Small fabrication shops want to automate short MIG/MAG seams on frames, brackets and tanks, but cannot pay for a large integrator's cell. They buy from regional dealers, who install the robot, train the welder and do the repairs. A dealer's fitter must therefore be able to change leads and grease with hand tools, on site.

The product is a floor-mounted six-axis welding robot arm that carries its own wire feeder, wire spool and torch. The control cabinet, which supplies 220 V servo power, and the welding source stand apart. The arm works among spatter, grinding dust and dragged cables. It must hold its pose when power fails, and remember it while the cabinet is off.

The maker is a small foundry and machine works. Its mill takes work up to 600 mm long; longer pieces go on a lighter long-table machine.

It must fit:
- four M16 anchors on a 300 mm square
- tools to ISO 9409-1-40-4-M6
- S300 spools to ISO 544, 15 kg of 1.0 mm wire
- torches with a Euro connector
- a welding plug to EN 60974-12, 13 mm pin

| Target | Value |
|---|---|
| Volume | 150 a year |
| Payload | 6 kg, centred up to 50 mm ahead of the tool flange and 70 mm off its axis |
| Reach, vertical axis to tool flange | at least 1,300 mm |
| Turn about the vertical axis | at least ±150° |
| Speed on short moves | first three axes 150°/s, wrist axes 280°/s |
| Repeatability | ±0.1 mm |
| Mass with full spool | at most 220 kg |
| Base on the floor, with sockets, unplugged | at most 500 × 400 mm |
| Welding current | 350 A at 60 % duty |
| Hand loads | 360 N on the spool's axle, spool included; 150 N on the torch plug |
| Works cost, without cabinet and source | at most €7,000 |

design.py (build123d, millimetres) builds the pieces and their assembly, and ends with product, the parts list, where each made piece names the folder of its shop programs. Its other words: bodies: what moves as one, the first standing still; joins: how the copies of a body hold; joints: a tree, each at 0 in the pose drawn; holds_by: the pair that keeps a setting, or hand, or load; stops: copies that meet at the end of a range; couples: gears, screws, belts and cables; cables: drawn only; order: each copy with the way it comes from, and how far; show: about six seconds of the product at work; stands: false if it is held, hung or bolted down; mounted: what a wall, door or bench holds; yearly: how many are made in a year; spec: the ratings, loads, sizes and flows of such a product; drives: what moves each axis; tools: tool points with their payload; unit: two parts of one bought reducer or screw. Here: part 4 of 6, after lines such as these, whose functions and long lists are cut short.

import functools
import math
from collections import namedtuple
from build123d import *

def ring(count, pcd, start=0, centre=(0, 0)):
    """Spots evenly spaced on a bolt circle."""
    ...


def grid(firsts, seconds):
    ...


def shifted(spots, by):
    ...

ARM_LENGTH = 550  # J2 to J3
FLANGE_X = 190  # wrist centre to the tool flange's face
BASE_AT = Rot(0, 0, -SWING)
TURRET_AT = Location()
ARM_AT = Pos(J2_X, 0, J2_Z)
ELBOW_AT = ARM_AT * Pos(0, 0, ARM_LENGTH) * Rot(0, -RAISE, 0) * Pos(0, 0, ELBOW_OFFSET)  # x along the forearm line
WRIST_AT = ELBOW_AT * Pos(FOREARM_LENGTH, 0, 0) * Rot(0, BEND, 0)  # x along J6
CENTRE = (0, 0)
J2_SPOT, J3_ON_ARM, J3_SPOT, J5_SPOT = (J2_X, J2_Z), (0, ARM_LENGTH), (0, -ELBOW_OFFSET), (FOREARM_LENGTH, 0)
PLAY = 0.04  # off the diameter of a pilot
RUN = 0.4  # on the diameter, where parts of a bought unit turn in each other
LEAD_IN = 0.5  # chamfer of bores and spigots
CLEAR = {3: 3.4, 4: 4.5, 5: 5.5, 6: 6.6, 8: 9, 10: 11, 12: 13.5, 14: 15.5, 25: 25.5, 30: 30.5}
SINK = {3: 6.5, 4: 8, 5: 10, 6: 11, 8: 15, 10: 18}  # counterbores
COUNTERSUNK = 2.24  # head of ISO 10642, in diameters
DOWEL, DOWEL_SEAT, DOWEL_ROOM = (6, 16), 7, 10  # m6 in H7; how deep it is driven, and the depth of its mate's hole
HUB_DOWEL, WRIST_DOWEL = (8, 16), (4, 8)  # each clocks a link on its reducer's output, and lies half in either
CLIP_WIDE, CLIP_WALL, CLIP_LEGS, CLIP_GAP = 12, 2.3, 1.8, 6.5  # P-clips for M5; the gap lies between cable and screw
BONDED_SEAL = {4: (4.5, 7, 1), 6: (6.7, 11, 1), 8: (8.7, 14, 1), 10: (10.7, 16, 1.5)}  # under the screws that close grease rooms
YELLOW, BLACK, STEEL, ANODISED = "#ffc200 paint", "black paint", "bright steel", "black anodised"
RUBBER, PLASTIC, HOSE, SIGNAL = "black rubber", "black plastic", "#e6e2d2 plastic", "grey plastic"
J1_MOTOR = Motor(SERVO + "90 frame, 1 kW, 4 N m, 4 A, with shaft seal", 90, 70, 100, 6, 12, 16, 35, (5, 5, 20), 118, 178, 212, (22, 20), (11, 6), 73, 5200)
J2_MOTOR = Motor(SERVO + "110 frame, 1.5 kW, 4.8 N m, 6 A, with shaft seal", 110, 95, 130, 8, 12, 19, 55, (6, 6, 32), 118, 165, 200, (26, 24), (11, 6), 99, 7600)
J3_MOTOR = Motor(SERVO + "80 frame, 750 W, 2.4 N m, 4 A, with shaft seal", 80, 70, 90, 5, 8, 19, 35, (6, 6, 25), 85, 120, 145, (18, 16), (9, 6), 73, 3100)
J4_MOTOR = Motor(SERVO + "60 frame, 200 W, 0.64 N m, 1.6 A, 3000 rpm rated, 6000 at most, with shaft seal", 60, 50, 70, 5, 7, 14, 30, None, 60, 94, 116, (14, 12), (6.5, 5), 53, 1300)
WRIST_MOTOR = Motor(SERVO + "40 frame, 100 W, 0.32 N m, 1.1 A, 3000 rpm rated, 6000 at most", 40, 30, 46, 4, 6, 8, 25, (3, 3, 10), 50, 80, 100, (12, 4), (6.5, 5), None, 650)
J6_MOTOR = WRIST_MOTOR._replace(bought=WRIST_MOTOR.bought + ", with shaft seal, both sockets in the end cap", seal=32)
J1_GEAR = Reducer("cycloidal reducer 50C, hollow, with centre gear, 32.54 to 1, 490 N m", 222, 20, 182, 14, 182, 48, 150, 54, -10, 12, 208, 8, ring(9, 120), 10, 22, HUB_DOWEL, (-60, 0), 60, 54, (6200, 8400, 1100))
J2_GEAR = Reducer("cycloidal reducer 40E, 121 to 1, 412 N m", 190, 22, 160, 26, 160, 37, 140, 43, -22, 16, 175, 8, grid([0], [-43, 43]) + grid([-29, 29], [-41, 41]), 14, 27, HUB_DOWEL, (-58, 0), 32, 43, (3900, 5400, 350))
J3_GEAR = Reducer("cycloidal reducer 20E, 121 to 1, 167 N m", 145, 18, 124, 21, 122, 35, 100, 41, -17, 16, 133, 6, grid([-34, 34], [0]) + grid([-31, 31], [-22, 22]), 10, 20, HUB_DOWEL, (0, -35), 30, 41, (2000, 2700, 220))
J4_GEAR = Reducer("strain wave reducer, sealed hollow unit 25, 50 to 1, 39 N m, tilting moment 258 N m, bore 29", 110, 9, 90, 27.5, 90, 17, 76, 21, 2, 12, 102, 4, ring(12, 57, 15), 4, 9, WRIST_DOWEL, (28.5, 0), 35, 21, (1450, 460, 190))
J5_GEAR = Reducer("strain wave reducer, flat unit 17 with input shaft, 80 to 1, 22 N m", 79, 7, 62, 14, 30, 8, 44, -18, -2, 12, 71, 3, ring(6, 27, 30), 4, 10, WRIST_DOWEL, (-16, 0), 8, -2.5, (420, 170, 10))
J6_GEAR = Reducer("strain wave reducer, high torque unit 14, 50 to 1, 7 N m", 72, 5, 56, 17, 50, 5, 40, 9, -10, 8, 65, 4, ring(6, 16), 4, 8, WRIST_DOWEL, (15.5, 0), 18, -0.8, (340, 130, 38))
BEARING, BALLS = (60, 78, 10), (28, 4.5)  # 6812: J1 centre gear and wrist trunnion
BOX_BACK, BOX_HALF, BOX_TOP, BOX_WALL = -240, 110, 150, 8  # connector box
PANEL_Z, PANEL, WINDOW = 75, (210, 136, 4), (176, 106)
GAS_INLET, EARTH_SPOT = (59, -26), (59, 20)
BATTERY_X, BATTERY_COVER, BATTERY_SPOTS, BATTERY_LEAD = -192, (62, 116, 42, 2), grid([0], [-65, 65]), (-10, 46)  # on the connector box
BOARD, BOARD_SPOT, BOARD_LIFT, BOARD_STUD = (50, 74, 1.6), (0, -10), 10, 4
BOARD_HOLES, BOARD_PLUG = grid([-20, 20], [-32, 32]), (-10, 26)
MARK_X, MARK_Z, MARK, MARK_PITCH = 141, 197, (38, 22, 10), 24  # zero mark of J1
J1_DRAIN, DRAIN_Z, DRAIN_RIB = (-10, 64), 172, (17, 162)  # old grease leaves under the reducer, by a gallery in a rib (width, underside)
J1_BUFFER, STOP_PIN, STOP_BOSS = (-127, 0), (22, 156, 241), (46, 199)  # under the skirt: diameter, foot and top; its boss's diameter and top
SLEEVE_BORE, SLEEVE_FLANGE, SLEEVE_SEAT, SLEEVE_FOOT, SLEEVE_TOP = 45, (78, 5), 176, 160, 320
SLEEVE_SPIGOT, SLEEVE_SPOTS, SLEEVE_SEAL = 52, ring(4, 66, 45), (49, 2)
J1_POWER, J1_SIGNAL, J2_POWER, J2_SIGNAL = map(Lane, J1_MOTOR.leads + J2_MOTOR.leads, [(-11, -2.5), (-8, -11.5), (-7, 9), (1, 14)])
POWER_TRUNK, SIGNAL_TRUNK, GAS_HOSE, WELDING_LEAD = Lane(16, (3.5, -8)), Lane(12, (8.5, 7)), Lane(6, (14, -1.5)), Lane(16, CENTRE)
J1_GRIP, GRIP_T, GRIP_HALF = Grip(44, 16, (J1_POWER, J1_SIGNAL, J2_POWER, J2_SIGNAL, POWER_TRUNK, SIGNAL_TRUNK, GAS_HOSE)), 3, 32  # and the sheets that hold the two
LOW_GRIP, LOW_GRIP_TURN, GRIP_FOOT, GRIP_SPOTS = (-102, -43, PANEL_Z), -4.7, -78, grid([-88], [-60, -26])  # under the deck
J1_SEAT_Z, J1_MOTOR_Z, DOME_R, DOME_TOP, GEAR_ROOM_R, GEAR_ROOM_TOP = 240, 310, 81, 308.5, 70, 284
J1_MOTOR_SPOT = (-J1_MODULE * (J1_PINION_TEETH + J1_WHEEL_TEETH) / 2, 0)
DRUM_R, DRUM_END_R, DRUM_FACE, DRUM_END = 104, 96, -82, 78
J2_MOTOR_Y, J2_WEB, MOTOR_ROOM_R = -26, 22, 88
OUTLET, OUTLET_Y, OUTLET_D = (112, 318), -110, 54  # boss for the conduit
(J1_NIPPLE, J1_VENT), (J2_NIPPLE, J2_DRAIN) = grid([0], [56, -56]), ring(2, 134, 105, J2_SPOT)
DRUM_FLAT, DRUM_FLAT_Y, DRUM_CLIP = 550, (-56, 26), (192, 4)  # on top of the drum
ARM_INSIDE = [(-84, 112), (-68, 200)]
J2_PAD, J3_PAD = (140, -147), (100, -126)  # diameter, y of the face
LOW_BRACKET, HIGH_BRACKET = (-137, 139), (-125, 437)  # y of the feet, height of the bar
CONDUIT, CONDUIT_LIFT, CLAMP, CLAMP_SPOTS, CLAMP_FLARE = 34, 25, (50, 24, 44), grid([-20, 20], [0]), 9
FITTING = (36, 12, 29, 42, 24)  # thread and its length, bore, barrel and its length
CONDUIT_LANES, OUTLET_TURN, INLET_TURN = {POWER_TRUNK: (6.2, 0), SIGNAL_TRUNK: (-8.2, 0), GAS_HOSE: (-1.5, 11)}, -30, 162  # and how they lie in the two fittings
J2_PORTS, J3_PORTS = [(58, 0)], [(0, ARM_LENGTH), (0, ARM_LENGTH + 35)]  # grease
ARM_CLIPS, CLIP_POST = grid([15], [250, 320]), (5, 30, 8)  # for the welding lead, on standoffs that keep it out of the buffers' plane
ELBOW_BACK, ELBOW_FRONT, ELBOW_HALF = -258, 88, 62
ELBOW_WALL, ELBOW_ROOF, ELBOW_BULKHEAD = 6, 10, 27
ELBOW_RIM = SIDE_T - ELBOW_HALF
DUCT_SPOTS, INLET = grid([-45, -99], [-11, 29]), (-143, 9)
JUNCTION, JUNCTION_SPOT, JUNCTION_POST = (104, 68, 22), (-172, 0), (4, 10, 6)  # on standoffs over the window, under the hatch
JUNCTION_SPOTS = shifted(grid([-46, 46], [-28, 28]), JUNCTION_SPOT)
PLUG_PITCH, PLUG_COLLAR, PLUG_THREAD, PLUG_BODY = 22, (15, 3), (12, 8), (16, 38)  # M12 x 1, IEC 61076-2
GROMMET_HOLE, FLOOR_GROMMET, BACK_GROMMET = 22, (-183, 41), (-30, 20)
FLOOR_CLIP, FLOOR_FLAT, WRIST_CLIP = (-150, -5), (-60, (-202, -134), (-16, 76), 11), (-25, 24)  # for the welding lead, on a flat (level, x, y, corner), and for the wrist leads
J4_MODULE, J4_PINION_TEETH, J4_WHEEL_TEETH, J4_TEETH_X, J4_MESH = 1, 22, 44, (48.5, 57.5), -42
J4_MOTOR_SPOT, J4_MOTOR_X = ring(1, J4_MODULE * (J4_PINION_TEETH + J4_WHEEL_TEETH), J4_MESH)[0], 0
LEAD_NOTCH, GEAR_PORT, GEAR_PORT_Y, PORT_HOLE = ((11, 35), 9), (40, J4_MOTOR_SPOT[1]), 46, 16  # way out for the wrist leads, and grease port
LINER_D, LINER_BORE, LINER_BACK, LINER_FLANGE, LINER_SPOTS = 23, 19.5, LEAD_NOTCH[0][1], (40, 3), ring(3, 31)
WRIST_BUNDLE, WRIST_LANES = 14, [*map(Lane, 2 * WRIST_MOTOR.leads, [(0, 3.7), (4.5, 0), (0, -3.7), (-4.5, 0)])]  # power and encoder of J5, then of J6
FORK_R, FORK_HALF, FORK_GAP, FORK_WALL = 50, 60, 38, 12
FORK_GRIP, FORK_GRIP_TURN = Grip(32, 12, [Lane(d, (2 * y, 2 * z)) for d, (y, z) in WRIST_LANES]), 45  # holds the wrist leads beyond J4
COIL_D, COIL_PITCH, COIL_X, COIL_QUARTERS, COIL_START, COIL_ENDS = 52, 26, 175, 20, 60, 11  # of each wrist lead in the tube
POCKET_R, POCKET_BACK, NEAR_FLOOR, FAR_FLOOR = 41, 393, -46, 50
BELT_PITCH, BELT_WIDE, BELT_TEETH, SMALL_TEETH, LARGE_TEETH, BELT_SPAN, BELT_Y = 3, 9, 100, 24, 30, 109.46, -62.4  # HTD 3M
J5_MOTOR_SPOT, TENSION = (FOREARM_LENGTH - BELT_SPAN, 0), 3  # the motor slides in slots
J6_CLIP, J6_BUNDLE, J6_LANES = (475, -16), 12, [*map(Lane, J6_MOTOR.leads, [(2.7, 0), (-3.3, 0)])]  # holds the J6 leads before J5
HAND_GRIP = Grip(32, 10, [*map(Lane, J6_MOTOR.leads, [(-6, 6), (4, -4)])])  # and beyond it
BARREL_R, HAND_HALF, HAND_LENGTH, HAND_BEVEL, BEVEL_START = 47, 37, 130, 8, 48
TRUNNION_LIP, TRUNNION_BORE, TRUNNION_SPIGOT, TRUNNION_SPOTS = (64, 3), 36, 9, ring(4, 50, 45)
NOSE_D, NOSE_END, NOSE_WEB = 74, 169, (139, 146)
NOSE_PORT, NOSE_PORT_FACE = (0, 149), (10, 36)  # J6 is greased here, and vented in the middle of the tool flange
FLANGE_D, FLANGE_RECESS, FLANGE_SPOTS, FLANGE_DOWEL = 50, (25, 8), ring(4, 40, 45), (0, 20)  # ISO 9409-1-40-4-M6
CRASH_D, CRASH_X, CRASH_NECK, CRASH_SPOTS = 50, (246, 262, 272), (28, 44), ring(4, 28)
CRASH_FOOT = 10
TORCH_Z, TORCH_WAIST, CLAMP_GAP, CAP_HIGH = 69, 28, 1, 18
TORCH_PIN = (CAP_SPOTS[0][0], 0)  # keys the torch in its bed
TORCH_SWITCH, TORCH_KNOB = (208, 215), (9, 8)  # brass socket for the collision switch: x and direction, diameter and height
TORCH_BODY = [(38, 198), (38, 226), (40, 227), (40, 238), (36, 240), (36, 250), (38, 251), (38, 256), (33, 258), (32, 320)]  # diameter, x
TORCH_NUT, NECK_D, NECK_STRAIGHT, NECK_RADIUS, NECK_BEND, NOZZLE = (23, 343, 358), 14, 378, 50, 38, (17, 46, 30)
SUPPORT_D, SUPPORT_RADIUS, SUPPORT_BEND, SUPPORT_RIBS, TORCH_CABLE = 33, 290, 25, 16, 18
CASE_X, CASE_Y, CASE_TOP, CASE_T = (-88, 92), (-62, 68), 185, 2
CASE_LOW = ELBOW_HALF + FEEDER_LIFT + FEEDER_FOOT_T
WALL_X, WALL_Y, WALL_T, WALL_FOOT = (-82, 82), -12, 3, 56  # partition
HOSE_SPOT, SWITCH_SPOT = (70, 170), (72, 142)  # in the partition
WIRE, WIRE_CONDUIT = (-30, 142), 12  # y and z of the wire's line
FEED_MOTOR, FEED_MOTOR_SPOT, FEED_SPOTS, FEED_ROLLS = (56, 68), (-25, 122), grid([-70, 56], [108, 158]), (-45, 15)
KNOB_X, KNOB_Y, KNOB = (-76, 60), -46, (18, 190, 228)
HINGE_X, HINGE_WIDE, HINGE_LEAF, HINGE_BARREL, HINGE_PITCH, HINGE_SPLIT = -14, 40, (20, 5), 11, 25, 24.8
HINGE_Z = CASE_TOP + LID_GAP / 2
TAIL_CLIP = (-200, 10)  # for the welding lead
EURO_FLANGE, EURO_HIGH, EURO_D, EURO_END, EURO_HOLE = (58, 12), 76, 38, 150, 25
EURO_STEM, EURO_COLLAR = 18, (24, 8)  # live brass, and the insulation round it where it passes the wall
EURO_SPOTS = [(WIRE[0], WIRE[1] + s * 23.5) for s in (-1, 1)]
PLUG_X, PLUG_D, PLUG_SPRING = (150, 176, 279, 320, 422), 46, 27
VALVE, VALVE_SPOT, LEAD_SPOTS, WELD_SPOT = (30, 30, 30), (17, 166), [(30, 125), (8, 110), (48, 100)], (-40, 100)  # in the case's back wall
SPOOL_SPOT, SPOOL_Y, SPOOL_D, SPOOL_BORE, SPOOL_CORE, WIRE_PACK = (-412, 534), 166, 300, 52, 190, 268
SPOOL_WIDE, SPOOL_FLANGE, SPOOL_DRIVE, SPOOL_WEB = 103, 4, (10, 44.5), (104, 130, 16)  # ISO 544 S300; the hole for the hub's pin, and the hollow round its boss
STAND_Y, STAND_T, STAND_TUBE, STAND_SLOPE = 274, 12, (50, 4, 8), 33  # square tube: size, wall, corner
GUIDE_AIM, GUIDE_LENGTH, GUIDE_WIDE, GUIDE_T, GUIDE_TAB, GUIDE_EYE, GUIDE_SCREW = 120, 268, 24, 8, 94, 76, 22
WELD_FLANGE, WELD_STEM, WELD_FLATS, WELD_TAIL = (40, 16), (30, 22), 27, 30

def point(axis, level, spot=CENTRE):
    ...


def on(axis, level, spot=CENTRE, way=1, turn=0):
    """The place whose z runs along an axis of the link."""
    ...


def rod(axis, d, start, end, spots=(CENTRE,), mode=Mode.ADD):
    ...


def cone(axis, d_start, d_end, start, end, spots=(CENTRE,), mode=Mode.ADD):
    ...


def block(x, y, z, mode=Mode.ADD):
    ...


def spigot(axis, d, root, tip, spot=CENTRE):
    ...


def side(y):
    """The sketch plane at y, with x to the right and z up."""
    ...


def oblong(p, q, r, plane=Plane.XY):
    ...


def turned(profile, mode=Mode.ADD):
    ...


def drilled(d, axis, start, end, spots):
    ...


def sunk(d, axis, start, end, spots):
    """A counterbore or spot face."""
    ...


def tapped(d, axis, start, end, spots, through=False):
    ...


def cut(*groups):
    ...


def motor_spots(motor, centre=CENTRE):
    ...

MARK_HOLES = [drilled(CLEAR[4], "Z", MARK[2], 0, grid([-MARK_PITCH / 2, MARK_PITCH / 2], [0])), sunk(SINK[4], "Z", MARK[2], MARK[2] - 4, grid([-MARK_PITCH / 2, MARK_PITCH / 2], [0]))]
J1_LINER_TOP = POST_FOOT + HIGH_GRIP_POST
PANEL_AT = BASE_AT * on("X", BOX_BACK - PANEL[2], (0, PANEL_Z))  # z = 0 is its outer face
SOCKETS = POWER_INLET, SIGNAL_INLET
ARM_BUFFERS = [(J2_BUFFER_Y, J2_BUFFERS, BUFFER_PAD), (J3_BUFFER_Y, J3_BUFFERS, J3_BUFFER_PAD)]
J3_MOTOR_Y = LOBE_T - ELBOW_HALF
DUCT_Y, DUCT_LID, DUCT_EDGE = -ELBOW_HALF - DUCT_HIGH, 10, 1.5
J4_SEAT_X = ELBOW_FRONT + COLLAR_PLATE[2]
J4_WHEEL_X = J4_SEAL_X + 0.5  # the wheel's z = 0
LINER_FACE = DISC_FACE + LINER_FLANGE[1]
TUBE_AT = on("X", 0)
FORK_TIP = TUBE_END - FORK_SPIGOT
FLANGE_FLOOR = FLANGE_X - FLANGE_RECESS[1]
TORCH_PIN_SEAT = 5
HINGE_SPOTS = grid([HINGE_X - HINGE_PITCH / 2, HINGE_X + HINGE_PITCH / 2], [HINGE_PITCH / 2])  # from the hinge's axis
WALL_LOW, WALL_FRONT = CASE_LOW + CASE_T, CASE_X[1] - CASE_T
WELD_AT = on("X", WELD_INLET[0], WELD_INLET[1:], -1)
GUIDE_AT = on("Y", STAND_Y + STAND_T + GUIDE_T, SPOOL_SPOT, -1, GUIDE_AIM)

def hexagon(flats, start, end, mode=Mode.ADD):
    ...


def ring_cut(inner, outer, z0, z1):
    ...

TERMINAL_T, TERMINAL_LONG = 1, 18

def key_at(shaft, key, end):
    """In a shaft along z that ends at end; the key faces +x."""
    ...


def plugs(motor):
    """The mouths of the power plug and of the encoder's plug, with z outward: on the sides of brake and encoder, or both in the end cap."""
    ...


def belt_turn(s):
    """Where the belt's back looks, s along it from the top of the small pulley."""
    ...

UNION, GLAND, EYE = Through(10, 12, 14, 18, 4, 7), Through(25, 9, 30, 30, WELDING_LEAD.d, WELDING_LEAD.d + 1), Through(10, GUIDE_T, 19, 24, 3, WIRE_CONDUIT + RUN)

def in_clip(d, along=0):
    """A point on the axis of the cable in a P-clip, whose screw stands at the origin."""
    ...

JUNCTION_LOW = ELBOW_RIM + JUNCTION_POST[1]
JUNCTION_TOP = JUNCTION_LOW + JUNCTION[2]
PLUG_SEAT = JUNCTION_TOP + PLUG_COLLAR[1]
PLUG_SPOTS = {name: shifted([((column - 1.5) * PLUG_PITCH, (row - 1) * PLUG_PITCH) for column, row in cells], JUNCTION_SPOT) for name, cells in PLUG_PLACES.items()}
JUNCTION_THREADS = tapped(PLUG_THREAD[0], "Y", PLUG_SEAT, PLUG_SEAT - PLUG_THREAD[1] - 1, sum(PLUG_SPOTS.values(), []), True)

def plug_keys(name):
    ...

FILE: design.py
def make_junction():
    """The two trunks are potted into its underside; its sockets face the hatch."""
    (x, z), (wide, high, _), floor = JUNCTION_SPOT, JUNCTION, JUNCTION_THREADS.end
    with BuildPart() as junction:
        extrude(oblong((x - wide / 2, x + wide / 2), (z - high / 2, z + high / 2), 3, side(JUNCTION_LOW)), JUNCTION[2], dir=(0, 1, 0))
        rod("Y", PLUG_COLLAR[0], JUNCTION_TOP, PLUG_SEAT, JUNCTION_THREADS.spots)
        cut(drilled(CLEAR[4], "Y", JUNCTION_LOW, JUNCTION_TOP, JUNCTION_SPOTS), sunk(SINK[4], "Y", JUNCTION_TOP, JUNCTION_LOW + 4, JUNCTION_SPOTS), JUNCTION_THREADS)
        rod("Y", 1.8, floor, floor + 4, [key for name, spots in PLUG_SPOTS.items() for spot in spots for key in shifted(plug_keys(name), spot)])
    return junction.part


def make_round_plug(name):
    (d, thread), (body, long) = PLUG_THREAD, PLUG_BODY
    with BuildPart() as connector:
        turned([(0, -thread), (d, -thread, LEAD_IN), (d, 0), (body, 0, LEAD_IN), (body, 10, LEAD_IN), (body - 2, 10), (body - 2, long - 12), (body - 5, long), (0, long)])
        rod("Z", 2, -thread, 4 - thread, plug_keys(name), Mode.SUBTRACT)
    return connector.part


# ================================================================ bought: the welding set
FEED_BACK = WALL_Y - WALL_T
FEED_FACE, FEED_X, FEED_ROLL, ARM_Z = FEED_BACK - 8, (-78, 64), (30, 14), (174, 182)
FEED_THREADS = tapped(5, "Y", FEED_BACK, FEED_FACE, FEED_SPOTS, True)
ROLL_SPOTS = grid(FEED_ROLLS, [WIRE[1] - FEED_ROLL[0] / 2 - 0.4, WIRE[1] + FEED_ROLL[0] / 2 + 0.4])


def make_feed_frame():
    front = FEED_FACE - FEED_ROLL[1]
    with BuildPart() as frame:
        extrude(oblong(FEED_X, (100, 166), 4, side(FEED_BACK)), FEED_BACK - FEED_FACE, dir=(0, -1, 0))
        for x in ((FEED_X[0], FEED_ROLLS[0] - 17), (FEED_ROLLS[0] + 17, FEED_ROLLS[1] - 17), (FEED_ROLLS[1] + 17, FEED_X[1])):
            block(x, (FEED_FACE, front), (WIRE[1] - 8, WIRE[1] + 8))
        for knob, roll, end in zip(KNOB_X, FEED_ROLLS, FEED_X):
            way = math.copysign(1, knob)
            block((knob + way * 7, roll - way * 14), (FEED_FACE, KNOB_Y - 7), ARM_Z)
            block((end, end - way * 12), (FEED_FACE, front), (WIRE[1], ARM_Z[0]))
        rod("X", 3, *FEED_X, [WIRE], Mode.SUBTRACT)
        rod("Y", FEED_ROLL[0], FEED_FACE - 1, front, ROLL_SPOTS)
        rod("Y", 10, FEED_FACE, front - 0.5, ROLL_SPOTS)
        cut(FEED_THREADS)
    return frame.part


def make_pressure_knob():
    d, low, top = KNOB
    with BuildPart() as knob:
        turned([(0, ARM_Z[1]), (d / 2, ARM_Z[1]), (d / 2, low), (d - 2, low), (d - 2, top - 18), (d, top - 16), (d, top, 2), (0, top)])
        rod("Z", 2, top - 16, top, ring(10, d), Mode.SUBTRACT)
    return knob.part


def make_feed_motor():
    d, long = FEED_MOTOR
    with BuildPart() as motor:
        turned([(0, 0), (d, 0), (d, long - 6, 2), (d / 3, long - 6), (d / 3, long, 1), (0, long)])
    return motor.part


VALVE_THREAD = {"male": True, "d": 10, "pitch": 1, "from": [0, 0, 0], "to": [0, 0, 10]}


def make_gas_valve():
    """z = 0 bears on the inside of the wall."""
    deep, wide, high = VALVE
    with BuildPart() as valve:
        extrude(oblong((-wide / 2, wide / 2), (-high / 2, high / 2), 4), -deep)
        turned([(4, 0), (10, 0), (10, 10, LEAD_IN), (7, 10), (7, 22, 1), (4, 22)])
    return valve.part


EURO_THREAD = tapped(33, "Z", EURO_END, EURO_END + 12, [CENTRE])
EURO_FACE = CASE_X[1] + EURO_FLANGE[1]


def make_euro_socket():
    """z is the feeder's x."""
    stem, (collar, deep), end = EURO_STEM, EURO_COLLAR, EURO_THREAD.end
    with BuildPart() as socket:
        with BuildSketch(Plane.XY.offset(CASE_X[1])):
            SlotOverall(EURO_HIGH, EURO_FLANGE[0], rotation=90)
        extrude(amount=EURO_FLANGE[1])
        fillet(socket.edges().group_by(Axis.Z)[-1], 3)
        rod("Z", stem, CASE_X[1], EURO_FACE, mode=Mode.SUBTRACT)
        turned([(3, FEED_X[1] + 2), (stem, FEED_X[1] + 2), (stem, CASE_X[1] - deep), (collar, CASE_X[1] - deep, 1), (collar, CASE_X[1]), (EURO_D, CASE_X[1]), (EURO_D, EURO_END), (EURO_THREAD.d, EURO_END),
                (EURO_THREAD.d, end, 1), (3, end)])
        cut(drilled(CLEAR[4], "Z", CASE_X[1], EURO_FACE, shifted(EURO_SPOTS, (-WIRE[0], -WIRE[1]))))
    return socket.part


def make_plug_nut():
    with BuildPart() as nut:
        turned([(EURO_THREAD.d, PLUG_X[0]), (PLUG_D, PLUG_X[0], 2), (PLUG_D, PLUG_X[1], 2), (3, PLUG_X[1]), (3, EURO_THREAD.end + 2), (EURO_THREAD.d, EURO_THREAD.end + 2)])
        rod("Z", 4, PLUG_X[0], PLUG_X[1], ring(16, PLUG_D + 1), Mode.SUBTRACT)
    return nut.part


def make_plug_body():
    with BuildPart() as body:
        with BuildSketch(Plane.XY.offset(PLUG_X[1])):
            RegularPolygon(PLUG_D / 2, 8, rotation=22.5)
        extrude(amount=PLUG_X[2] - PLUG_X[1])
        turned([(TORCH_CABLE, PLUG_X[1]), (PLUG_D, PLUG_X[1], 3), (PLUG_D, PLUG_X[2], 2), (TORCH_CABLE, PLUG_X[2])], Mode.INTERSECT)
    return body.part


def make_plug_tail():
    with BuildPart() as tail:
        turned([(TORCH_CABLE + RUN, PLUG_X[2]), (PLUG_D - 3, PLUG_X[2]), (PLUG_D - 3, PLUG_X[3] - 10, 2), (PLUG_SPRING + 7, PLUG_X[3], 2), (TORCH_CABLE + RUN, PLUG_X[3])])
        rod("Z", 4, PLUG_X[2] + 3, PLUG_X[3], ring(12, PLUG_D - 2), Mode.SUBTRACT)  # grip flutes
    return tail.part


def make_plug_guard():
    coil, start, end = 6, *PLUG_X[3:]
    crests = [corner for z in range(start, end, coil) for corner in ((PLUG_SPRING - 6, z), (PLUG_SPRING - 6, z + 1.5), (PLUG_SPRING, z + 1.5, 1), (PLUG_SPRING, z + 4.5, 1), (PLUG_SPRING - 6, z + 4.5))]
    with BuildPart() as guard:
        turned([(TORCH_CABLE + RUN, start), *crests, (PLUG_SPRING - 6, end), (TORCH_CABLE + RUN, end)])
    return guard.part


def make_hinge_leaf(way):
    """The pin runs along x; the fixed leaf (way = -1) has the longer barrel and the pin."""
    left, right, back = HINGE_X - HINGE_WIDE / 2, HINGE_X + HINGE_WIDE / 2, -HINGE_BARREL / 2
    face, spots, sink = back + HINGE_LEAF[1], [(x, way * z) for x, z in HINGE_SPOTS], 4 * COUNTERSUNK
    with BuildPart() as leaf:
        block((left, right), (back, back + HINGE_LEAF[1]), (0, way * HINGE_LEAF[0]))
        rod("X", HINGE_BARREL, left, right)
        block((left, left + HINGE_SPLIT + RUN / 2) if way > 0 else (left + HINGE_SPLIT, right), (back, -back), (back - 1, 1 - back), Mode.SUBTRACT)
        rod("X", 5 + (way > 0) * RUN / 4, left, right, mode=Mode.SUBTRACT if way > 0 else Mode.ADD)
        rod("Y", 4.3, back, face, spots, Mode.SUBTRACT)
        cone("Y", sink, 0, face, face - sink / 2, spots, Mode.SUBTRACT)
    return leaf.part


# The spool and its hub: z = 0 on the spool arm, +z toward the spool's free side
SPOOL_Z = (STAND_Y - SPOOL_Y - SPOOL_WIDE, STAND_Y - SPOOL_Y)
SPINDLE_D, HUB_FLANGE, HUB_NUT = 24, 110, (100, 20)
SPINDLE_THREAD, HUB_THREAD = tapped(12, "Z", 0, 24, [CENTRE], True), tapped(50, "Z", SPOOL_Z[1] - 6, SPOOL_Z[1] + HUB_NUT[1], [CENTRE])  # it takes spools from 100 wide
NUT_THREAD, DRIVE_SPOTS = HUB_THREAD._replace(start=SPOOL_Z[1]), [(SPOOL_DRIVE[1], 0)]


def spindle_profile(more=0):
    d, end = SPINDLE_D + more, SPOOL_Z[1] - 4
    return [(0, 0), (2 * d, 0), (2 * d, 1.5 + more), (d, 1.5 + more), (d, end - 10 - more), (d + 12, end - 10 - more), (d + 12, end + more), (0, end + more)]


def make_spool_spindle():
    with BuildPart() as spindle:
        turned(spindle_profile())
        cut(SPINDLE_THREAD)
    return spindle.part


def make_spool_hub():
    """Its spigot passes the smallest bore of ISO 544, 50.5, and its pin drives the brake."""
    with BuildPart() as hub:
        turned([(0, 2), (HUB_FLANGE, 2), (HUB_FLANGE, SPOOL_Z[0]), (HUB_THREAD.d, SPOOL_Z[0]), (HUB_THREAD.d, HUB_THREAD.end, 1), (0, HUB_THREAD.end)])
        spigot("Z", SPOOL_DRIVE[0] - 1, SPOOL_Z[0], SPOOL_Z[0] + 12, DRIVE_SPOTS[0])
        turned(spindle_profile(RUN / 4), Mode.SUBTRACT)
    return hub.part


def make_hub_nut():
    face, end = NUT_THREAD.start, NUT_THREAD.end
    with BuildPart() as nut:
        turned([(NUT_THREAD.d, face), (HUB_NUT[0], face), (HUB_NUT[0], face + 4), (74, face + 8), (70, end, 2), (NUT_THREAD.d, end)])
        rod("Z", 10, face + 9, end, ring(8, 76), Mode.SUBTRACT)
    return nut.part


def make_spool():
    (back, front), t, (boss, outer, deep) = SPOOL_Z, SPOOL_FLANGE, SPOOL_WEB
    with BuildPart() as spool:
        turned([(SPOOL_BORE, back), (SPOOL_D, back, 1), (SPOOL_D, back + t), (SPOOL_CORE, back + t), (SPOOL_CORE, front - t), (SPOOL_D, front - t), (SPOOL_D, front, 1), (SPOOL_BORE, front)])
        ring_cut(boss, outer, front - deep, front)
        rod("Z", SPOOL_DRIVE[0], back, back + 16, DRIVE_SPOTS, Mode.SUBTRACT)
    return spool.part


def make_wire_pack():
    back, front = SPOOL_Z[0] + SPOOL_FLANGE, SPOOL_Z[1] - SPOOL_FLANGE
    with BuildPart() as pack:
        turned([(SPOOL_CORE, back), (WIRE_PACK, back), (WIRE_PACK, front), (SPOOL_CORE, front)])
    return pack.part


CRASH_THREADS = tapped(5, "Z", CRASH_X[2], CRASH_X[1], CRASH_SPOTS, True)
CRASH_PLUG = (-CRASH_D / 2 - 9, FLANGE_X + 18)


def make_collision_mount():
    """z is the wrist's x; it fits ISO 9409-1-40-4-M6."""
    foot, (body, neck, end) = FLANGE_X + CRASH_FOOT, CRASH_X
    with BuildPart() as mount:
        turned([(0, FLANGE_X - 3), (FLANGE_RECESS[0] - PLAY, FLANGE_X - 3, LEAD_IN), (FLANGE_RECESS[0] - PLAY, FLANGE_X), (CRASH_D, FLANGE_X, LEAD_IN), (CRASH_D, body - 9), (CRASH_D + 2, body - 8), (CRASH_D + 2, body, 2),
                (CRASH_NECK[0], body), (CRASH_NECK[0], neck), (CRASH_NECK[1], neck, 1), (CRASH_NECK[1], end, 1), (0, end)])
        block((CRASH_PLUG[0], -CRASH_D / 4), (-7, 7), (CRASH_PLUG[1] - 8, CRASH_PLUG[1] + 8))
        for axis in "XY":  # the heads of the four screws that hold its cap
            rod(axis, 5.5, -CRASH_D / 2 - 2.5, CRASH_D / 2 + 2.5, [(0, body - 14)])
        cut(drilled(CLEAR[6], "Z", FLANGE_X, foot, FLANGE_SPOTS), sunk(SINK[6], "Z", end, foot, FLANGE_SPOTS), sunk(DOWEL[0] + PLAY, "Z", FLANGE_X, foot + 1, [FLANGE_DOWEL]), CRASH_THREADS)
    return mount.part


# The torch: z is the wrist's x, y the wrist's z, and the origin lies on the torch's axis
NOZZLE_AT = Pos(0, -NECK_RADIUS, NECK_STRAIGHT) * Rot(NECK_BEND, 0, 0) * Pos(0, NECK_RADIUS, NOZZLE[2])
SUPPORT_PIVOT = Pos(0, SUPPORT_RADIUS, TORCH_BODY[0][1])


def on_support(turn):
    return SUPPORT_PIVOT * Rot(turn, 0, 0) * Pos(0, -SUPPORT_RADIUS, 0)


SWITCH_SOCKET_AT = Rot(0, 0, TORCH_SWITCH[1]) * on("X", TORCH_BODY[0][0] / 2 - 2, (0, TORCH_SWITCH[0]))


def make_switch_socket():
    d, high = TORCH_KNOB
    with BuildPart() as socket:
        turned([(0, 0), (d, 0), (d, high + 2, 1.5), (0, high + 2)])
    return socket.part


def make_torch_body():
    with BuildPart() as body:
        turned([(4, TORCH_BODY[0][1]), *TORCH_BODY, (TORCH_WAIST, TORCH_BODY[-1][1]), (TORCH_WAIST, TORCH_NUT[1]), (4, TORCH_NUT[1])])
        rod("Z", 2, TORCH_BODY[2][1], TORCH_BODY[3][1], ring(24, TORCH_BODY[2][0] + 0.6), Mode.SUBTRACT)  # grip of its union nut
        rod("Z", 6, TORCH_BODY[-2][1] + 20, TORCH_BODY[-1][1], ring(8, TORCH_BODY[-1][0] + 4.6, 22.5), Mode.SUBTRACT)
        rod("Y", WRIST_DOWEL[0] + PLAY, -TORCH_WAIST, -TORCH_WAIST / 2 + WRIST_DOWEL[1] - TORCH_PIN_SEAT + 0.5, [TORCH_PIN[::-1]], Mode.SUBTRACT)
        add(SWITCH_SOCKET_AT * make_switch_socket(), mode=Mode.SUBTRACT)
    return body.part


def make_torch_neck():
    with BuildPart() as neck:
        hexagon(*TORCH_NUT)
        for d, mode in ((NECK_D, Mode.ADD), (4, Mode.SUBTRACT)):
            rod("Z", d, TORCH_NUT[1], NECK_STRAIGHT, mode=mode)
            with BuildSketch(Plane.XY.offset(NECK_STRAIGHT)):
                Circle(d / 2)
            revolve(axis=Axis((0, -NECK_RADIUS, NECK_STRAIGHT), (1, 0, 0)), revolution_arc=NECK_BEND, mode=mode)
            with Locations(NOZZLE_AT):
                Cylinder(d / 2, NOZZLE[2], align=(Align.CENTER, Align.CENTER, Align.MAX), mode=mode)
    return neck.part


def make_gas_nozzle():
    d, long, _ = NOZZLE
    with BuildPart() as nozzle:
        turned([(8, 0), (d, 0, 1), (d, long - 14), (d - 3, long), (d - 5, long), (d - 3, long - 14), (d - 3, 6), (8, 6)])
    return nozzle.part


def make_contact_tip():
    with BuildPart() as tip:
        turned([(1.2, 0), (8, 0), (8, 12), (6, 14), (6, NOZZLE[1] - 2, 1.5), (1.2, NOZZLE[1] - 2)])
    return tip.part


def make_cable_support():
    with BuildPart() as support:
        for k in range(SUPPORT_RIBS):
            with Locations(on_support(SUPPORT_BEND * (k + 0.6) / SUPPORT_RIBS)):
                Cylinder(SUPPORT_D / 2 + max(6 - k, 0), 3.5)
        for d, mode in ((TORCH_CABLE + 6, Mode.ADD), (TORCH_CABLE + RUN, Mode.SUBTRACT)):
            with BuildSketch(Plane(on_support(0))):
                Circle(d / 2)
            revolve(axis=Axis(SUPPORT_PIVOT.position, (1, 0, 0)), revolution_arc=SUPPORT_BEND, mode=mode)
    return support.part


# ================================================================ places
TUBE_IN, NOSE_IN = ELBOW_AT * TUBE_AT, WRIST_AT * on("X", 0)  # for turned pieces
J1_AT, J2_AT = on("Z", J1_SEAT_Z, way=-1), on("Y", DRUM_FACE, J2_SPOT, -1)
J3_AT, J4_AT = ELBOW_AT * on("Y", -ELBOW_HALF, J3_SPOT, -1), ELBOW_AT * on("X", J4_SEAT_X)
J5_AT, J6_AT = ELBOW_AT * on("Y", NEAR_FLOOR, J5_SPOT, -1), WRIST_AT * on("X", NOSE_END)
J1_OUT_AT, J3_OUT_AT, J5_OUT_AT = BASE_AT * J1_AT, ARM_AT * on("Y", -ELBOW_HALF, J3_ON_ARM, -1), WRIST_AT * on("Y", NEAR_FLOOR, way=-1)
J1_MOTOR_AT, J2_MOTOR_AT = on("Z", J1_MOTOR_Z, J1_MOTOR_SPOT, -1, -90), on("Y", J2_MOTOR_Y, J2_SPOT, -1, 180)
J3_MOTOR_AT, J4_MOTOR_AT = ELBOW_AT * on("Y", J3_MOTOR_Y, J3_SPOT, -1, 180), ELBOW_AT * on("X", J4_MOTOR_X, J4_MOTOR_SPOT, 1, 90)
J5_MOTOR_AT, J6_MOTOR_AT = ELBOW_AT * on("Y", -FORK_GAP, J5_MOTOR_SPOT, -1, 90), WRIST_AT * on("X", NOSE_WEB[0])
COLLAR_AT = ELBOW_AT * on("X", ELBOW_FRONT)

J4_ROTOR_AT, J4_INPUT_AT = ELBOW_AT * on("X", J4_MOTOR_X, J4_MOTOR_SPOT, 1, J4_MESH), J4_AT * Rot(0, 0, J4_MESH + 180 / J4_WHEEL_TEETH)
J4_WHEEL_AT = J4_INPUT_AT * Pos(0, 0, J4_WHEEL_X - J4_SEAT_X)
SMALL_TURN, LARGE_TURN = (math.degrees(belt_turn((tooth + 0.5) * BELT_PITCH)) for tooth in (BELT_TEETH - 1, BELT_TEETH // 2 - 4))
J5_ROTOR_AT, J5_INPUT_AT = ELBOW_AT * on("Y", -FORK_GAP, J5_MOTOR_SPOT, -1, SMALL_TURN), J5_AT * Rot(0, 0, LARGE_TURN)
SMALL_PULLEY_AT, LARGE_PULLEY_AT = J5_ROTOR_AT * Pos(0, 0, -FORK_GAP - BELT_Y), J5_INPUT_AT * Pos(0, 0, NEAR_FLOOR - BELT_Y)
SMALL_KEY_AT = key_at(WRIST_MOTOR.shaft, WRIST_MOTOR.key, WRIST_MOTOR.reach)
J1_BEARING_AT, J5_BEARING_AT = Pos(0, 0, GEAR_ROOM_TOP), ELBOW_AT * on("Y", FAR_FLOOR - BEARING[2], J5_SPOT)

MARK_AT, SLEEVE_AT = BASE_AT * on("X", MARK_X, (0, MARK_Z)), BASE_AT * Pos(0, 0, SLEEVE_SEAT)
BATTERY_AT = BASE_AT * Pos(BATTERY_X, 0, BOX_TOP)
BOARD_AT = BATTERY_AT * Pos(*BOARD_SPOT, BOARD_LIFT)
GRIP_PLATE_AT, STOP_AT = Pos(0, 0, J1_LINER_TOP), BASE_AT * Pos(*J1_BUFFER)
LOW_GRIP_AT, HIGH_GRIP_AT = BASE_AT * on("X", LOW_GRIP[0], LOW_GRIP[1:], 1, LOW_GRIP_TURN), GRIP_PLATE_AT * Pos(0, 0, GRIP_T / 2)
SOCKET_PLACES = [PANEL_AT * on("Z", 0, socket.spot, -1) for socket in SOCKETS]
BRACKET_PLACES = [ARM_AT * on("Y", y, (0, z), -1, turn) for (y, z), turn in ((LOW_BRACKET, 180), (HIGH_BRACKET, 0))]
OUTLET_AT, INLET_AT = on("Y", OUTLET_Y, OUTLET, -1, OUTLET_TURN), ELBOW_AT * on("Y", DUCT_Y, INLET, -1, INLET_TURN)
COVER_PLACES = [ELBOW_AT * Rot(turn, 0, 0) * Pos(0, -FORK_HALF, 0) for turn in (0, 180)]
TRUNNION_AT = WRIST_AT * on("Y", HAND_HALF)
FORK_GRIP_AT, HAND_GRIP_AT = ELBOW_AT * on("X", FORK_TIP - GRIP_T / 2, turn=FORK_GRIP_TURN), WRIST_AT * on("Y", HAND_HALF - TRUNNION_SPIGOT + GRIP_T / 2, way=-1)
ELBOW_GROMMETS = [ELBOW_AT * on("Z", FLOOR_FLAT[0], FLOOR_GROMMET, -1), ELBOW_AT * on("X", ELBOW_BACK + 0.5, BACK_GROMMET, -1)]
HINGE_AT, WIRE_AT = ELBOW_AT * Pos(0, WALL_Y + HINGE_BARREL / 2, HINGE_Z), ELBOW_AT * on("X", 0, WIRE)
GLAND_AT, EARTH_AT = ELBOW_AT * on("X", CASE_X[0], WELD_SPOT, -1), PANEL_AT * Pos(*EARTH_SPOT, PANEL[2])
VALVE_AT = ELBOW_AT * on("X", CASE_X[0] + CASE_T, VALVE_SPOT, -1)
WIRE_INLET_AT, GEAR_PORT_AT = ELBOW_AT * on("X", CASE_X[0], WIRE, -1), ELBOW_AT * on("Y", GEAR_PORT_Y, GEAR_PORT)
SPOOL_AT, EYE_AT = on("Y", STAND_Y, SPOOL_SPOT, -1), GUIDE_AT * on("X", GUIDE_LENGTH, (0, GUIDE_EYE))
TORCH_AT = WRIST_AT * on("X", 0, (0, TORCH_Z))


def places(frame, axis, level, spots, way=1):
    return [frame * on(axis, level, spot, way) for spot in spots]


def dowel_at(frame, gear):
    return frame * Pos(*gear.dowel_spot, gear.out - gear.dowel[1] / 2)


HUB_DOWELS = [dowel_at(J1_OUT_AT, J1_GEAR), dowel_at(J2_AT, J2_GEAR), dowel_at(J3_OUT_AT, J3_GEAR)]
WRIST_DOWELS = [dowel_at(J4_AT, J4_GEAR), dowel_at(J5_OUT_AT, J5_GEAR), dowel_at(J6_AT, J6_GEAR)]
BUFFER_PLACES = [at for y, spots, _ in ARM_BUFFERS for at in places(ARM_AT, "Y", y, spots)]
ROUND_PLUGS = {name: places(ELBOW_AT, "Y", PLUG_SEAT, spots) for name, spots in PLUG_SPOTS.items()}
LEAD_CLIPS = [on("Z", DRUM_FLAT, DRUM_CLIP, 1, -60), *[ARM_AT * on("Y", ARM_INSIDE[1][0] + CLIP_POST[1], spot, 1, 180) for spot in ARM_CLIPS],
              ELBOW_AT * on("Z", FLOOR_FLAT[0], FLOOR_CLIP, -1, 80), ELBOW_AT * on("Z", CASE_LOW, TAIL_CLIP)]
WRIST_CLIP_AT, J6_CLIP_AT = ELBOW_AT * on("Y", ELBOW_RIM, WRIST_CLIP, 1, -90), ELBOW_AT * on("Y", FAR_FLOOR, J6_CLIP, 1, -90)
HINGE_HOLES, LID_HOLES = ([(x, HINGE_Z + way * z) for x, z in HINGE_SPOTS] for way in (-1, 1))
SMALL_PORTS = [on("Z", DOME_TOP - 2, J1_VENT), on("Y", J2_MOTOR_Y, J2_DRAIN), *places(ARM_AT, "Y", J3_PAD[1], J3_PORTS, -1)]
SHOULDER_PORT, ON_SEAL = ARM_AT * on("Y", J2_PAD[1], J2_PORTS[0], -1), Pos(0, 0, BONDED_SEAL[6][2])
J1_OUT_PORT, J3_OUT_PORT, DRAIN_AT = (J1_DRAIN[0], -J1_DRAIN[1]), (0, J3_PORTS[1][1] - ARM_LENGTH), BASE_AT * on("Y", MARK_X, (J1_DRAIN[0], DRAIN_Z))

PORT_SEALS = [J2_AT * Pos(*J2_PORTS[0], J2_GEAR.out), J3_OUT_AT * Pos(*J3_OUT_PORT, J3_GEAR.out), J1_OUT_AT * Pos(*J1_OUT_PORT, J1_GEAR.out)]
J6_MOTOR_HEADS, J6_PORTS = places(NOSE_IN, "Z", NOSE_WEB[1], motor_spots(J6_MOTOR)), [NOSE_IN * on("X", NOSE_PORT_FACE[1], NOSE_PORT), NOSE_IN * on("Z", FLANGE_FLOOR)]
LOCK_NUTS = [*places(ELBOW_AT, "X", WALL_FRONT - WALL_T, EURO_SPOTS, -1), *places(ELBOW_AT, "Y", FEED_BACK, HINGE_HOLES, -1), *places(ELBOW_AT, "Y", WALL_Y - CASE_T, LID_HOLES, -1)]


# ================================================================ cables
# Routes inside the links, and on the robot's far side
Stop = namedtuple("Stop", "body spot way")
WIDEST_BEND = 300


def halfway(a, b):
    """On the arc between two stops."""
    bulge = (b.spot - a.spot).length / (8 * math.cos(math.radians(a.way.get_angle(b.way)) / 4) ** 2)
    return Stop(a.body, (a.spot + b.spot) / 2 + (a.way - b.way) * bulge, (a.way + b.way).normalized())


def course(*legs):
    """Each leg is a body, its frame and corners; the corners are rounded as widely as their neighbours allow."""
    bodies, spots = zip(*[(body, (frame * Pos(corner)).position) for body, frame, *corners in legs for corner in corners])
    runs = [b - a for a, b in zip(spots, spots[1:])]
    ways = [run.normalized() for run in runs]
    turns = [0, *(math.tan(math.radians(u.get_angle(v)) / 2) for u, v in zip(ways, ways[1:])), 0]
    radii = [run.length / (a + b + 1e-9) for run, a, b in zip(runs, turns, turns[1:])]
    stops = [Stop(bodies[0], spots[0], ways[0])]
    for k in range(1, len(runs)):
        u, v, r = ways[k - 1], ways[k], min(radii[k - 1], radii[k], WIDEST_BEND)
        start, end = Stop(bodies[k], spots[k] - u * turns[k] * r, u), Stop(bodies[k], spots[k] + v * turns[k] * r, v)
        stops += [start, halfway(start, end), end] if turns[k] > 1.1 else [start, end]
    return thinned([*stops, Stop(bodies[-1], spots[-1], ways[-1])])


def thinned(stops):
    return [a for a, b in zip(stops, [*stops[1:], None]) if not b or (a.spot - b.spot).length > 1]


def beside(middle, frame, spot):
    """The course of a cable that keeps its lane in a bundle; the frame lies across the bundle's start."""
    offset, stops = (frame * Pos(*spot)).position - frame.position, []
    for before, stop in zip([middle[0], *middle], middle):
        offset -= (before.way + stop.way) * (offset.dot(stop.way) / (1 + before.way.dot(stop.way)))
        stops.append(stop._replace(spot=stop.spot + offset))
    return stops


def backward(stops):
    return [stop._replace(way=-stop.way) for stop in stops[::-1]]


def cable(d, finish, stops, *stretches):
    """Held courses take turns with free stretches; each of these is a straight, its legs and another straight."""
    for (out, *legs, back), held in zip(stretches[::2], stretches[1::2]):
        (first, start, way), (last, end, aim) = stops[-1], held[0]
        stops = stops + course((first, Location(), start, start + way * out), *legs, (last, Location(), end - aim * back, end)) + held
    return {"d": d, "finish": finish, "through": [[body, list(spot), list(way)] for body, spot, way in thinned(stops)]}


def leaving(body, frame, axis="Z", level=0, spot=CENTRE, way=1):
    """A cable's end in a plug or on a terminal, as it points away from it."""
    at = frame * on(axis, level, spot, way)
    return [Stop(body, at.position, Plane(at).z_dir)]


def entering(*where):
    return backward(leaving(*where))


def on_turret(*corners):
    return "turret", TURRET_AT, *corners


def on_elbow(*corners):
    return "elbow", ELBOW_AT, *corners


def on_forearm(*corners):
    return "forearm", ELBOW_AT, *corners


def on_base(*corners):
    return "base", BASE_AT, *corners


def gripped(body, at, grip, spot=CENTRE):
    """The leg through a clamp."""
    return body, at, (*spot, -grip.long / 2), (*spot, grip.long / 2)


# The harness lies loose for 930 between its two clamps, in a loop in the base and up the liner: J1 twists it under 180 degrees a metre each way
J1_LOOP = course(gripped("base", LOW_GRIP_AT, J1_GRIP), on_base((-57, *LOW_GRIP[1:]), (-2, -122, 43), (112, -62, 22), (96, 102, 74), (-67, 110, 19), (-104, -24, 56), (0, 0, 118)),
                 gripped("turret", HIGH_GRIP_AT, J1_GRIP))
# The conduits are 375 and 405 long, which leaves 50 to spare where J2 and J3 draw their ends furthest apart
LOW_LOOP = course(("turret", OUTLET_AT, (0, 0, FITTING[4] / 2), (0, 0, 50)), ("lower arm", ARM_AT, (11, -309, -34), (-4, -172, 95), (0, LOW_BRACKET[0] - CONDUIT_LIFT, LOW_BRACKET[1])))
HIGH_LOOP = course(("elbow", INLET_AT, (0, 0, FITTING[4] / 2), (0, 0, 40)), ("lower arm", ARM_AT, (-17, -442, 669), (-1, -159, 478), (0, HIGH_BRACKET[0] - CONDUIT_LIFT, HIGH_BRACKET[1])))
WRIST_RUN = course(("elbow", WRIST_CLIP_AT, in_clip(WRIST_BUNDLE, -CLIP_WIDE / 2), in_clip(WRIST_BUNDLE, CLIP_WIDE / 2), in_clip(WRIST_BUNDLE, 24)), on_elbow((22, 0, 0), (LINER_BACK + 6, 0, 0)),
                   on_forearm((LINER_FACE, 0, 0)))
# One insulating conduit, 2300 long, leads the live wire from the spool to the feeder; J2 and J3 only open and close its loop
WIRE_RUN = course(("turret", EYE_AT, (0, 0, EYE.high / 2), (0, 0, 177)), on_turret((-970, 590, 980), (-1320, 50, 530)), ("elbow", WIRE_INLET_AT, (0, 0, 846), (0, 0, EYE.high / 2)))
POWER_SOCKET, SIGNAL_SOCKET = (at * on("Z", -12, way=-1) for at in SOCKET_PLACES)  # their backs
TIE_STOPS = [stop for loop in (LOW_LOOP, HIGH_LOOP) for stop in (loop[3], halfway(*loop[3:5]), halfway(*loop[4:6]))] + [halfway(*loop[:2]) for loop in (LOW_LOOP, HIGH_LOOP)]
TIE_PLACES = [Location(Plane(stop.spot, z_dir=stop.way)) for stop in TIE_STOPS]


def from_socket(socket, *spot):
    return leaving("base", socket, "Z", 0, spot)


def through_j1(lane):
    return beside(J1_LOOP, LOW_GRIP_AT, lane.spot)


def up_the_arm(lane, low_end, high_end):
    """Through both conduits and the arm's channel, where it passes the standoffs at two spots."""
    low, high = beside(LOW_LOOP, OUTLET_AT, CONDUIT_LANES[lane]), backward(beside(HIGH_LOOP, INLET_AT, CONDUIT_LANES[lane]))
    return low, (6, ("lower arm", ARM_AT, (*low_end, 188), (*high_end, 398)), 12), high


def from_junction(name, k):
    return leaving("elbow", ROUND_PLUGS[name][k], "Z", PLUG_BODY[1])


def into_junction(x, z):
    return entering("elbow", ELBOW_AT, "Y", JUNCTION_LOW, (x, z), -1)


def plug(body, at, unit, which):
    """A motor's power plug (0) or encoder plug (1)."""
    return entering(body, at * plugs(unit)[which])


def through_j4(k):
    """From the clip on the side plate to the clamp on the fork, over 1000 in all; J4 only winds the coil in the tube half a turn tighter or looser."""
    y, z = WRIST_LANES[k].spot
    start = math.degrees(math.atan2(z, y)) + COIL_START
    coil = [(COIL_X + COIL_PITCH * n / 4, *ring(1, COIL_D * math.sqrt(2), start + 90 * n)[0]) for n in range(COIL_QUARTERS)]
    return beside(WRIST_RUN, TUBE_IN, (y, z)), (COIL_ENDS, on_forearm(*coil), COIL_ENDS), course(gripped("forearm", FORK_GRIP_AT, FORK_GRIP, FORK_GRIP.lanes[k].spot))


def through_j5(k, turn):
    """From the clip on the far cheek to the clamp in the trunnion, in a loose turn that opens and closes like a clock spring."""
    clip = course(("forearm", J6_CLIP_AT, in_clip(J6_BUNDLE, -CLIP_WIDE / 2), in_clip(J6_BUNDLE, CLIP_WIDE / 2)))
    return beside(clip, TUBE_IN, J6_LANES[k].spot), turn, course(gripped("wrist", HAND_GRIP_AT, HAND_GRIP, HAND_GRIP.lanes[k].spot))


def through_wall(axis, start, end, spot, lane=CENTRE):
    """Through a grommet of the elbow or the feeder."""
    return course(on_elbow(*[point(axis, level, *shifted([spot], lane)) for level in (start, end)]))


def out_of_elbow(*lane):
    return through_wall("X", ELBOW_BACK + ELBOW_WALL + 1, ELBOW_BACK - 1, BACK_GROMMET, lane)


def under_elbow(*lane):
    return through_wall("Z", FLOOR_FLAT[0] + ELBOW_WALL + 2, FLOOR_FLAT[0] - 2, FLOOR_GROMMET, lane)


def into_feeder(k):
    return through_wall("X", CASE_X[0] - 2, CASE_X[0] + CASE_T + 2, LEAD_SPOTS[k])


def clipped(body, *clips):
    """Through one clip of the welding lead, or two in a row."""
    return course((body, clips[0], in_clip(WELDING_LEAD.d, -CLIP_WIDE / 2)), (body, clips[-1], in_clip(WELDING_LEAD.d, CLIP_WIDE / 2)))


CABLES = [
    cable(CONDUIT, PLASTIC, LOW_LOOP),
    cable(CONDUIT, PLASTIC, HIGH_LOOP),
    # welding lead, from its terminal to the Euro socket
    cable(WELDING_LEAD.d, RUBBER, leaving("turret", WELD_AT, "Z", -WELD_TAIL, way=-1), (110, on_turret((50, 70, 560)), 60), clipped("turret", LEAD_CLIPS[0]),
          (85, on_turret((200, 195, 565), (70, 110, 595)), ("lower arm", ARM_AT, (-45, -10, 155)), 60), clipped("lower arm", *LEAD_CLIPS[1:3]),  # a bight of 560 over J2
          (49, ("lower arm", ARM_AT, (138, 89, 473)), on_elbow((-52, 79, -155)), 53), clipped("elbow", LEAD_CLIPS[3]),  # and one of 430 over J3; both bow out to the far side, away from the buffers
          (66, on_elbow((-218, 135, -70)), 119), backward(clipped("elbow", LEAD_CLIPS[4])), (20, on_elbow((-182, -54, 96)), 10), course(("elbow", GLAND_AT, (0, 0, GLAND.high), (0, 0, -GLAND.thread))),
          (54, on_elbow((35, -52, 91)), 1), course(on_elbow((67, -37, 127), (73, -34, 134)))),
    # the two trunks to the junction block, and the gas to its valve
    cable(POWER_TRUNK.d, RUBBER, from_socket(POWER_SOCKET, 14, 0), (11, 11), through_j1(POWER_TRUNK), (135, on_turret((105, -25, 369), (119, -57, 316)), 9),
          *up_the_arm(POWER_TRUNK, (17, -140), (16, -147)), (40, 15), into_junction(-151, 11)),
    cable(SIGNAL_TRUNK.d, RUBBER, from_socket(SIGNAL_SOCKET, 12, 0), (7, 7), through_j1(SIGNAL_TRUNK), (57, on_turret((111, 4, 386), (101, -43, 313)), 6),
          *up_the_arm(SIGNAL_TRUNK, (-13, -143), (-13, -140)), (40, 15), into_junction(-134, 7)),
    cable(GAS_HOSE.d, HOSE, leaving("base", PANEL_AT, "Z", UNION.thread, GAS_INLET), (11, 11), through_j1(GAS_HOSE),
          (55, on_turret((98, -49, 326)), 4), *up_the_arm(GAS_HOSE, (-14, -132), (-23, -136)), (79, on_elbow((-216, -49, 10)), 9), out_of_elbow(-4, 0),
          (85, on_elbow((-330, -18, 125), (-215, -8, 168)), 38), entering("elbow", VALVE_AT, "Z", 22)),
    # motors and encoders of J1 and J2
    cable(J1_POWER.d, RUBBER, from_socket(POWER_SOCKET, -24, 0), (6, 8), through_j1(J1_POWER), (24, on_turret((-14, 24, 391)), 114), plug("turret", J1_MOTOR_AT, J1_MOTOR, 0)),
    cable(J1_SIGNAL.d, SIGNAL, from_socket(SIGNAL_SOCKET, -24, 0), (8, on_base((-146, -66, 57)), 7), through_j1(J1_SIGNAL), (23, on_turret((-59, 71, 461)), 61), plug("turret", J1_MOTOR_AT, J1_MOTOR, 1)),
    cable(J2_POWER.d, RUBBER, from_socket(POWER_SOCKET, -8, 6), (8, 8), through_j1(J2_POWER), (30, on_turret((34, 57, 409)), 26), plug("turret", J2_MOTOR_AT, J2_MOTOR, 0)),
    cable(J2_SIGNAL.d, SIGNAL, from_socket(SIGNAL_SOCKET, -4, 0), (2, 2), through_j1(J2_SIGNAL), (17, on_turret((44, 78, 400)), 15), plug("turret", J2_MOTOR_AT, J2_MOTOR, 1)),
    # encoder battery and earth
    cable(4, SIGNAL, leaving("base", BOARD_AT, "Z", 9, BOARD_PLUG), (15, 32), course(("base", BATTERY_AT, (*BATTERY_LEAD, 2), (*BATTERY_LEAD, -BOX_WALL - 2))),
          (14, 14), backward(from_socket(SIGNAL_SOCKET, 25, 10))),
    cable(3, "#8fbf20 plastic", leaving("base", EARTH_AT, "X", -TERMINAL_LONG, (0, 2.5), -1), (9, ("base", PANEL_AT, (17, -1, 26)), 15), backward(from_socket(POWER_SOCKET, 33, 10))),
    # motors and encoders of J3 to J6
    cable(J3_MOTOR.leads[0], RUBBER, from_junction("Motor plug", 0), (42, 6), under_elbow(0, 3.2), (18, 108), plug("elbow", J3_MOTOR_AT, J3_MOTOR, 0)),
    cable(J3_MOTOR.leads[1], SIGNAL, from_junction("Encoder plug", 0), (7, on_elbow((-204, 72, -12), (-209, -2, 68)), 6), under_elbow(0, -4.7), (22, 8), plug("elbow", J3_MOTOR_AT, J3_MOTOR, 1)),
    cable(J4_MOTOR.leads[0], RUBBER, from_junction("Motor plug", 1), (38, 63), plug("elbow", J4_MOTOR_AT, J4_MOTOR, 0)),
    cable(J4_MOTOR.leads[1], SIGNAL, from_junction("Encoder plug", 1), (12, on_elbow((-142, 51, -8)), 56), plug("elbow", J4_MOTOR_AT, J4_MOTOR, 1)),
    cable(WRIST_MOTOR.leads[0], RUBBER, from_junction("Motor plug", 2), (54, on_elbow((-78, 47, 35)), 23), *through_j4(0),
          (7, on_forearm((395, -17, 10)), 60), plug("forearm", J5_MOTOR_AT, WRIST_MOTOR, 0)),
    cable(WRIST_MOTOR.leads[1], SIGNAL, from_junction("Encoder plug", 2), (25, on_elbow((-60, 40, 13)), 20), *through_j4(1),
          (45, 37), plug("forearm", J5_MOTOR_AT, WRIST_MOTOR, 1)),
    cable(J6_MOTOR.leads[0], RUBBER, from_junction("Motor plug", 3), (56, on_elbow((-108, 35, 38)), 25), *through_j4(2), (48, 45),
          *through_j5(0, (2, on_forearm((565, 71, -24), (525, 58, 32), (476, 52, 41), (461, 63, -6), (505, 66, -30)), 27)), (32, 3), plug("wrist", J6_MOTOR_AT, J6_MOTOR, 0)),
    cable(J6_MOTOR.leads[1], SIGNAL, from_junction("Encoder plug", 3), (47, on_elbow((-80, -20, 20)), 30), *through_j4(3), (6, on_forearm((374, 4, -12), (398, 15, -17)), 16),
          *through_j5(1, (31, on_forearm((557, 64, -33), (555, 63, 33), (488, 65, 35), (472, 61, 2), (500, 62, -22)), 20)), (17, 5), plug("wrist", J6_MOTOR_AT, J6_MOTOR, 1)),
    # feed motor, gas valve, and the collision switch's two pins in the Euro socket
    cable(4, SIGNAL, from_junction("Feeder plug", 0), (46, on_elbow((-240, 7, 28)), 30), out_of_elbow(1.5, 5), (63, on_elbow((-305, 0, 122), (-185, 15, 155)), 30), into_feeder(0),
          (9, 9), entering("elbow", ELBOW_AT, "X", FEED_MOTOR_SPOT[0] - FEED_MOTOR[0] / 2, (LEAD_SPOTS[0][0], FEED_MOTOR_SPOT[1]), -1)),
    cable(4, SIGNAL, from_junction("Feeder plug", 1), (57, on_elbow((-234, -1, 22)), 18), out_of_elbow(5, 0), (33, on_elbow((-280, -11, 78), (-190, 2, 142)), 30), into_feeder(1),
          (21, 16), entering("elbow", ELBOW_AT, "Z", VALVE_SPOT[1] - VALVE[2] / 2, (-66, LEAD_SPOTS[1][0]), -1)),
    cable(4, SIGNAL, from_junction("Switch plug", 0), (55, on_elbow((-228, 0, 6)), 13), out_of_elbow(1.5, -5), (52, on_elbow((-310, 6, 107), (-205, 46, 133)), 27), into_feeder(2),
          (19, on_elbow((-23, 57, 95), (47, 30, 118)), 16), course(on_elbow(point("Y", WALL_Y + 2, SWITCH_SPOT), point("Y", WIRE[0] + EURO_STEM / 2, SWITCH_SPOT)))),
    # gas from the valve, wire, torch cable, and the collision switch's lead to the torch
    cable(GAS_HOSE.d, HOSE, course(on_elbow((CASE_X[0] + CASE_T + VALVE[0], *VALVE_SPOT), point("Y", 20, HOSE_SPOT), point("Y", WIRE[0] - 4, HOSE_SPOT), (HOSE_SPOT[0], WIRE[0] - 4, WIRE[1] + 8)))),
    cable(WIRE_CONDUIT, PLASTIC, WIRE_RUN),
    cable(1, "copper", course(("turret", GUIDE_AT, (WIRE_PACK / 4, 0.43 * WIRE_PACK, GUIDE_EYE), (GUIDE_LENGTH - 30, 0, GUIDE_EYE), (GUIDE_LENGTH, 0, GUIDE_EYE))) + WIRE_RUN + leaving("elbow", ELBOW_AT, "X", FEED_X[0], WIRE)),
    cable(TORCH_CABLE, "dark grey rubber", course(on_elbow((PLUG_X[4], *WIRE), (PLUG_X[4] + 60, *WIRE), (591, -20, 246)), ("tool", TORCH_AT * on_support(SUPPORT_BEND), (0, 0, -242), (0, 0, 0)))),
    cable(4, RUBBER, leaving("tool", NOSE_IN, "Y", 7, (CRASH_PLUG[0] + 5, CRASH_PLUG[1])), (15, 12), entering("tool", TORCH_AT * SWITCH_SOCKET_AT, "Z", TORCH_KNOB[1] + 2)),
]

# ================================================================ screws; each place has its z out of the head
# Screws in reducers, motors, gears and links are class 12.9; they and the set screws go in with medium threadlocker.
Screws = namedtuple("Screws", "body d length places standard finish", defaults=("ISO4762", "blackened steel"))
SCREWS = {
    "Zero mark screw": Screws("base", 4, 12, places(MARK_AT, "Z", MARK[2] - 4, MARK_HOLES[0].spots), finish=YELLOW),
    "Sleeve screw": Screws("base", 4, 10, places(SLEEVE_AT, "Z", SLEEVE_FLANGE[1], SLEEVE_SPOTS)),
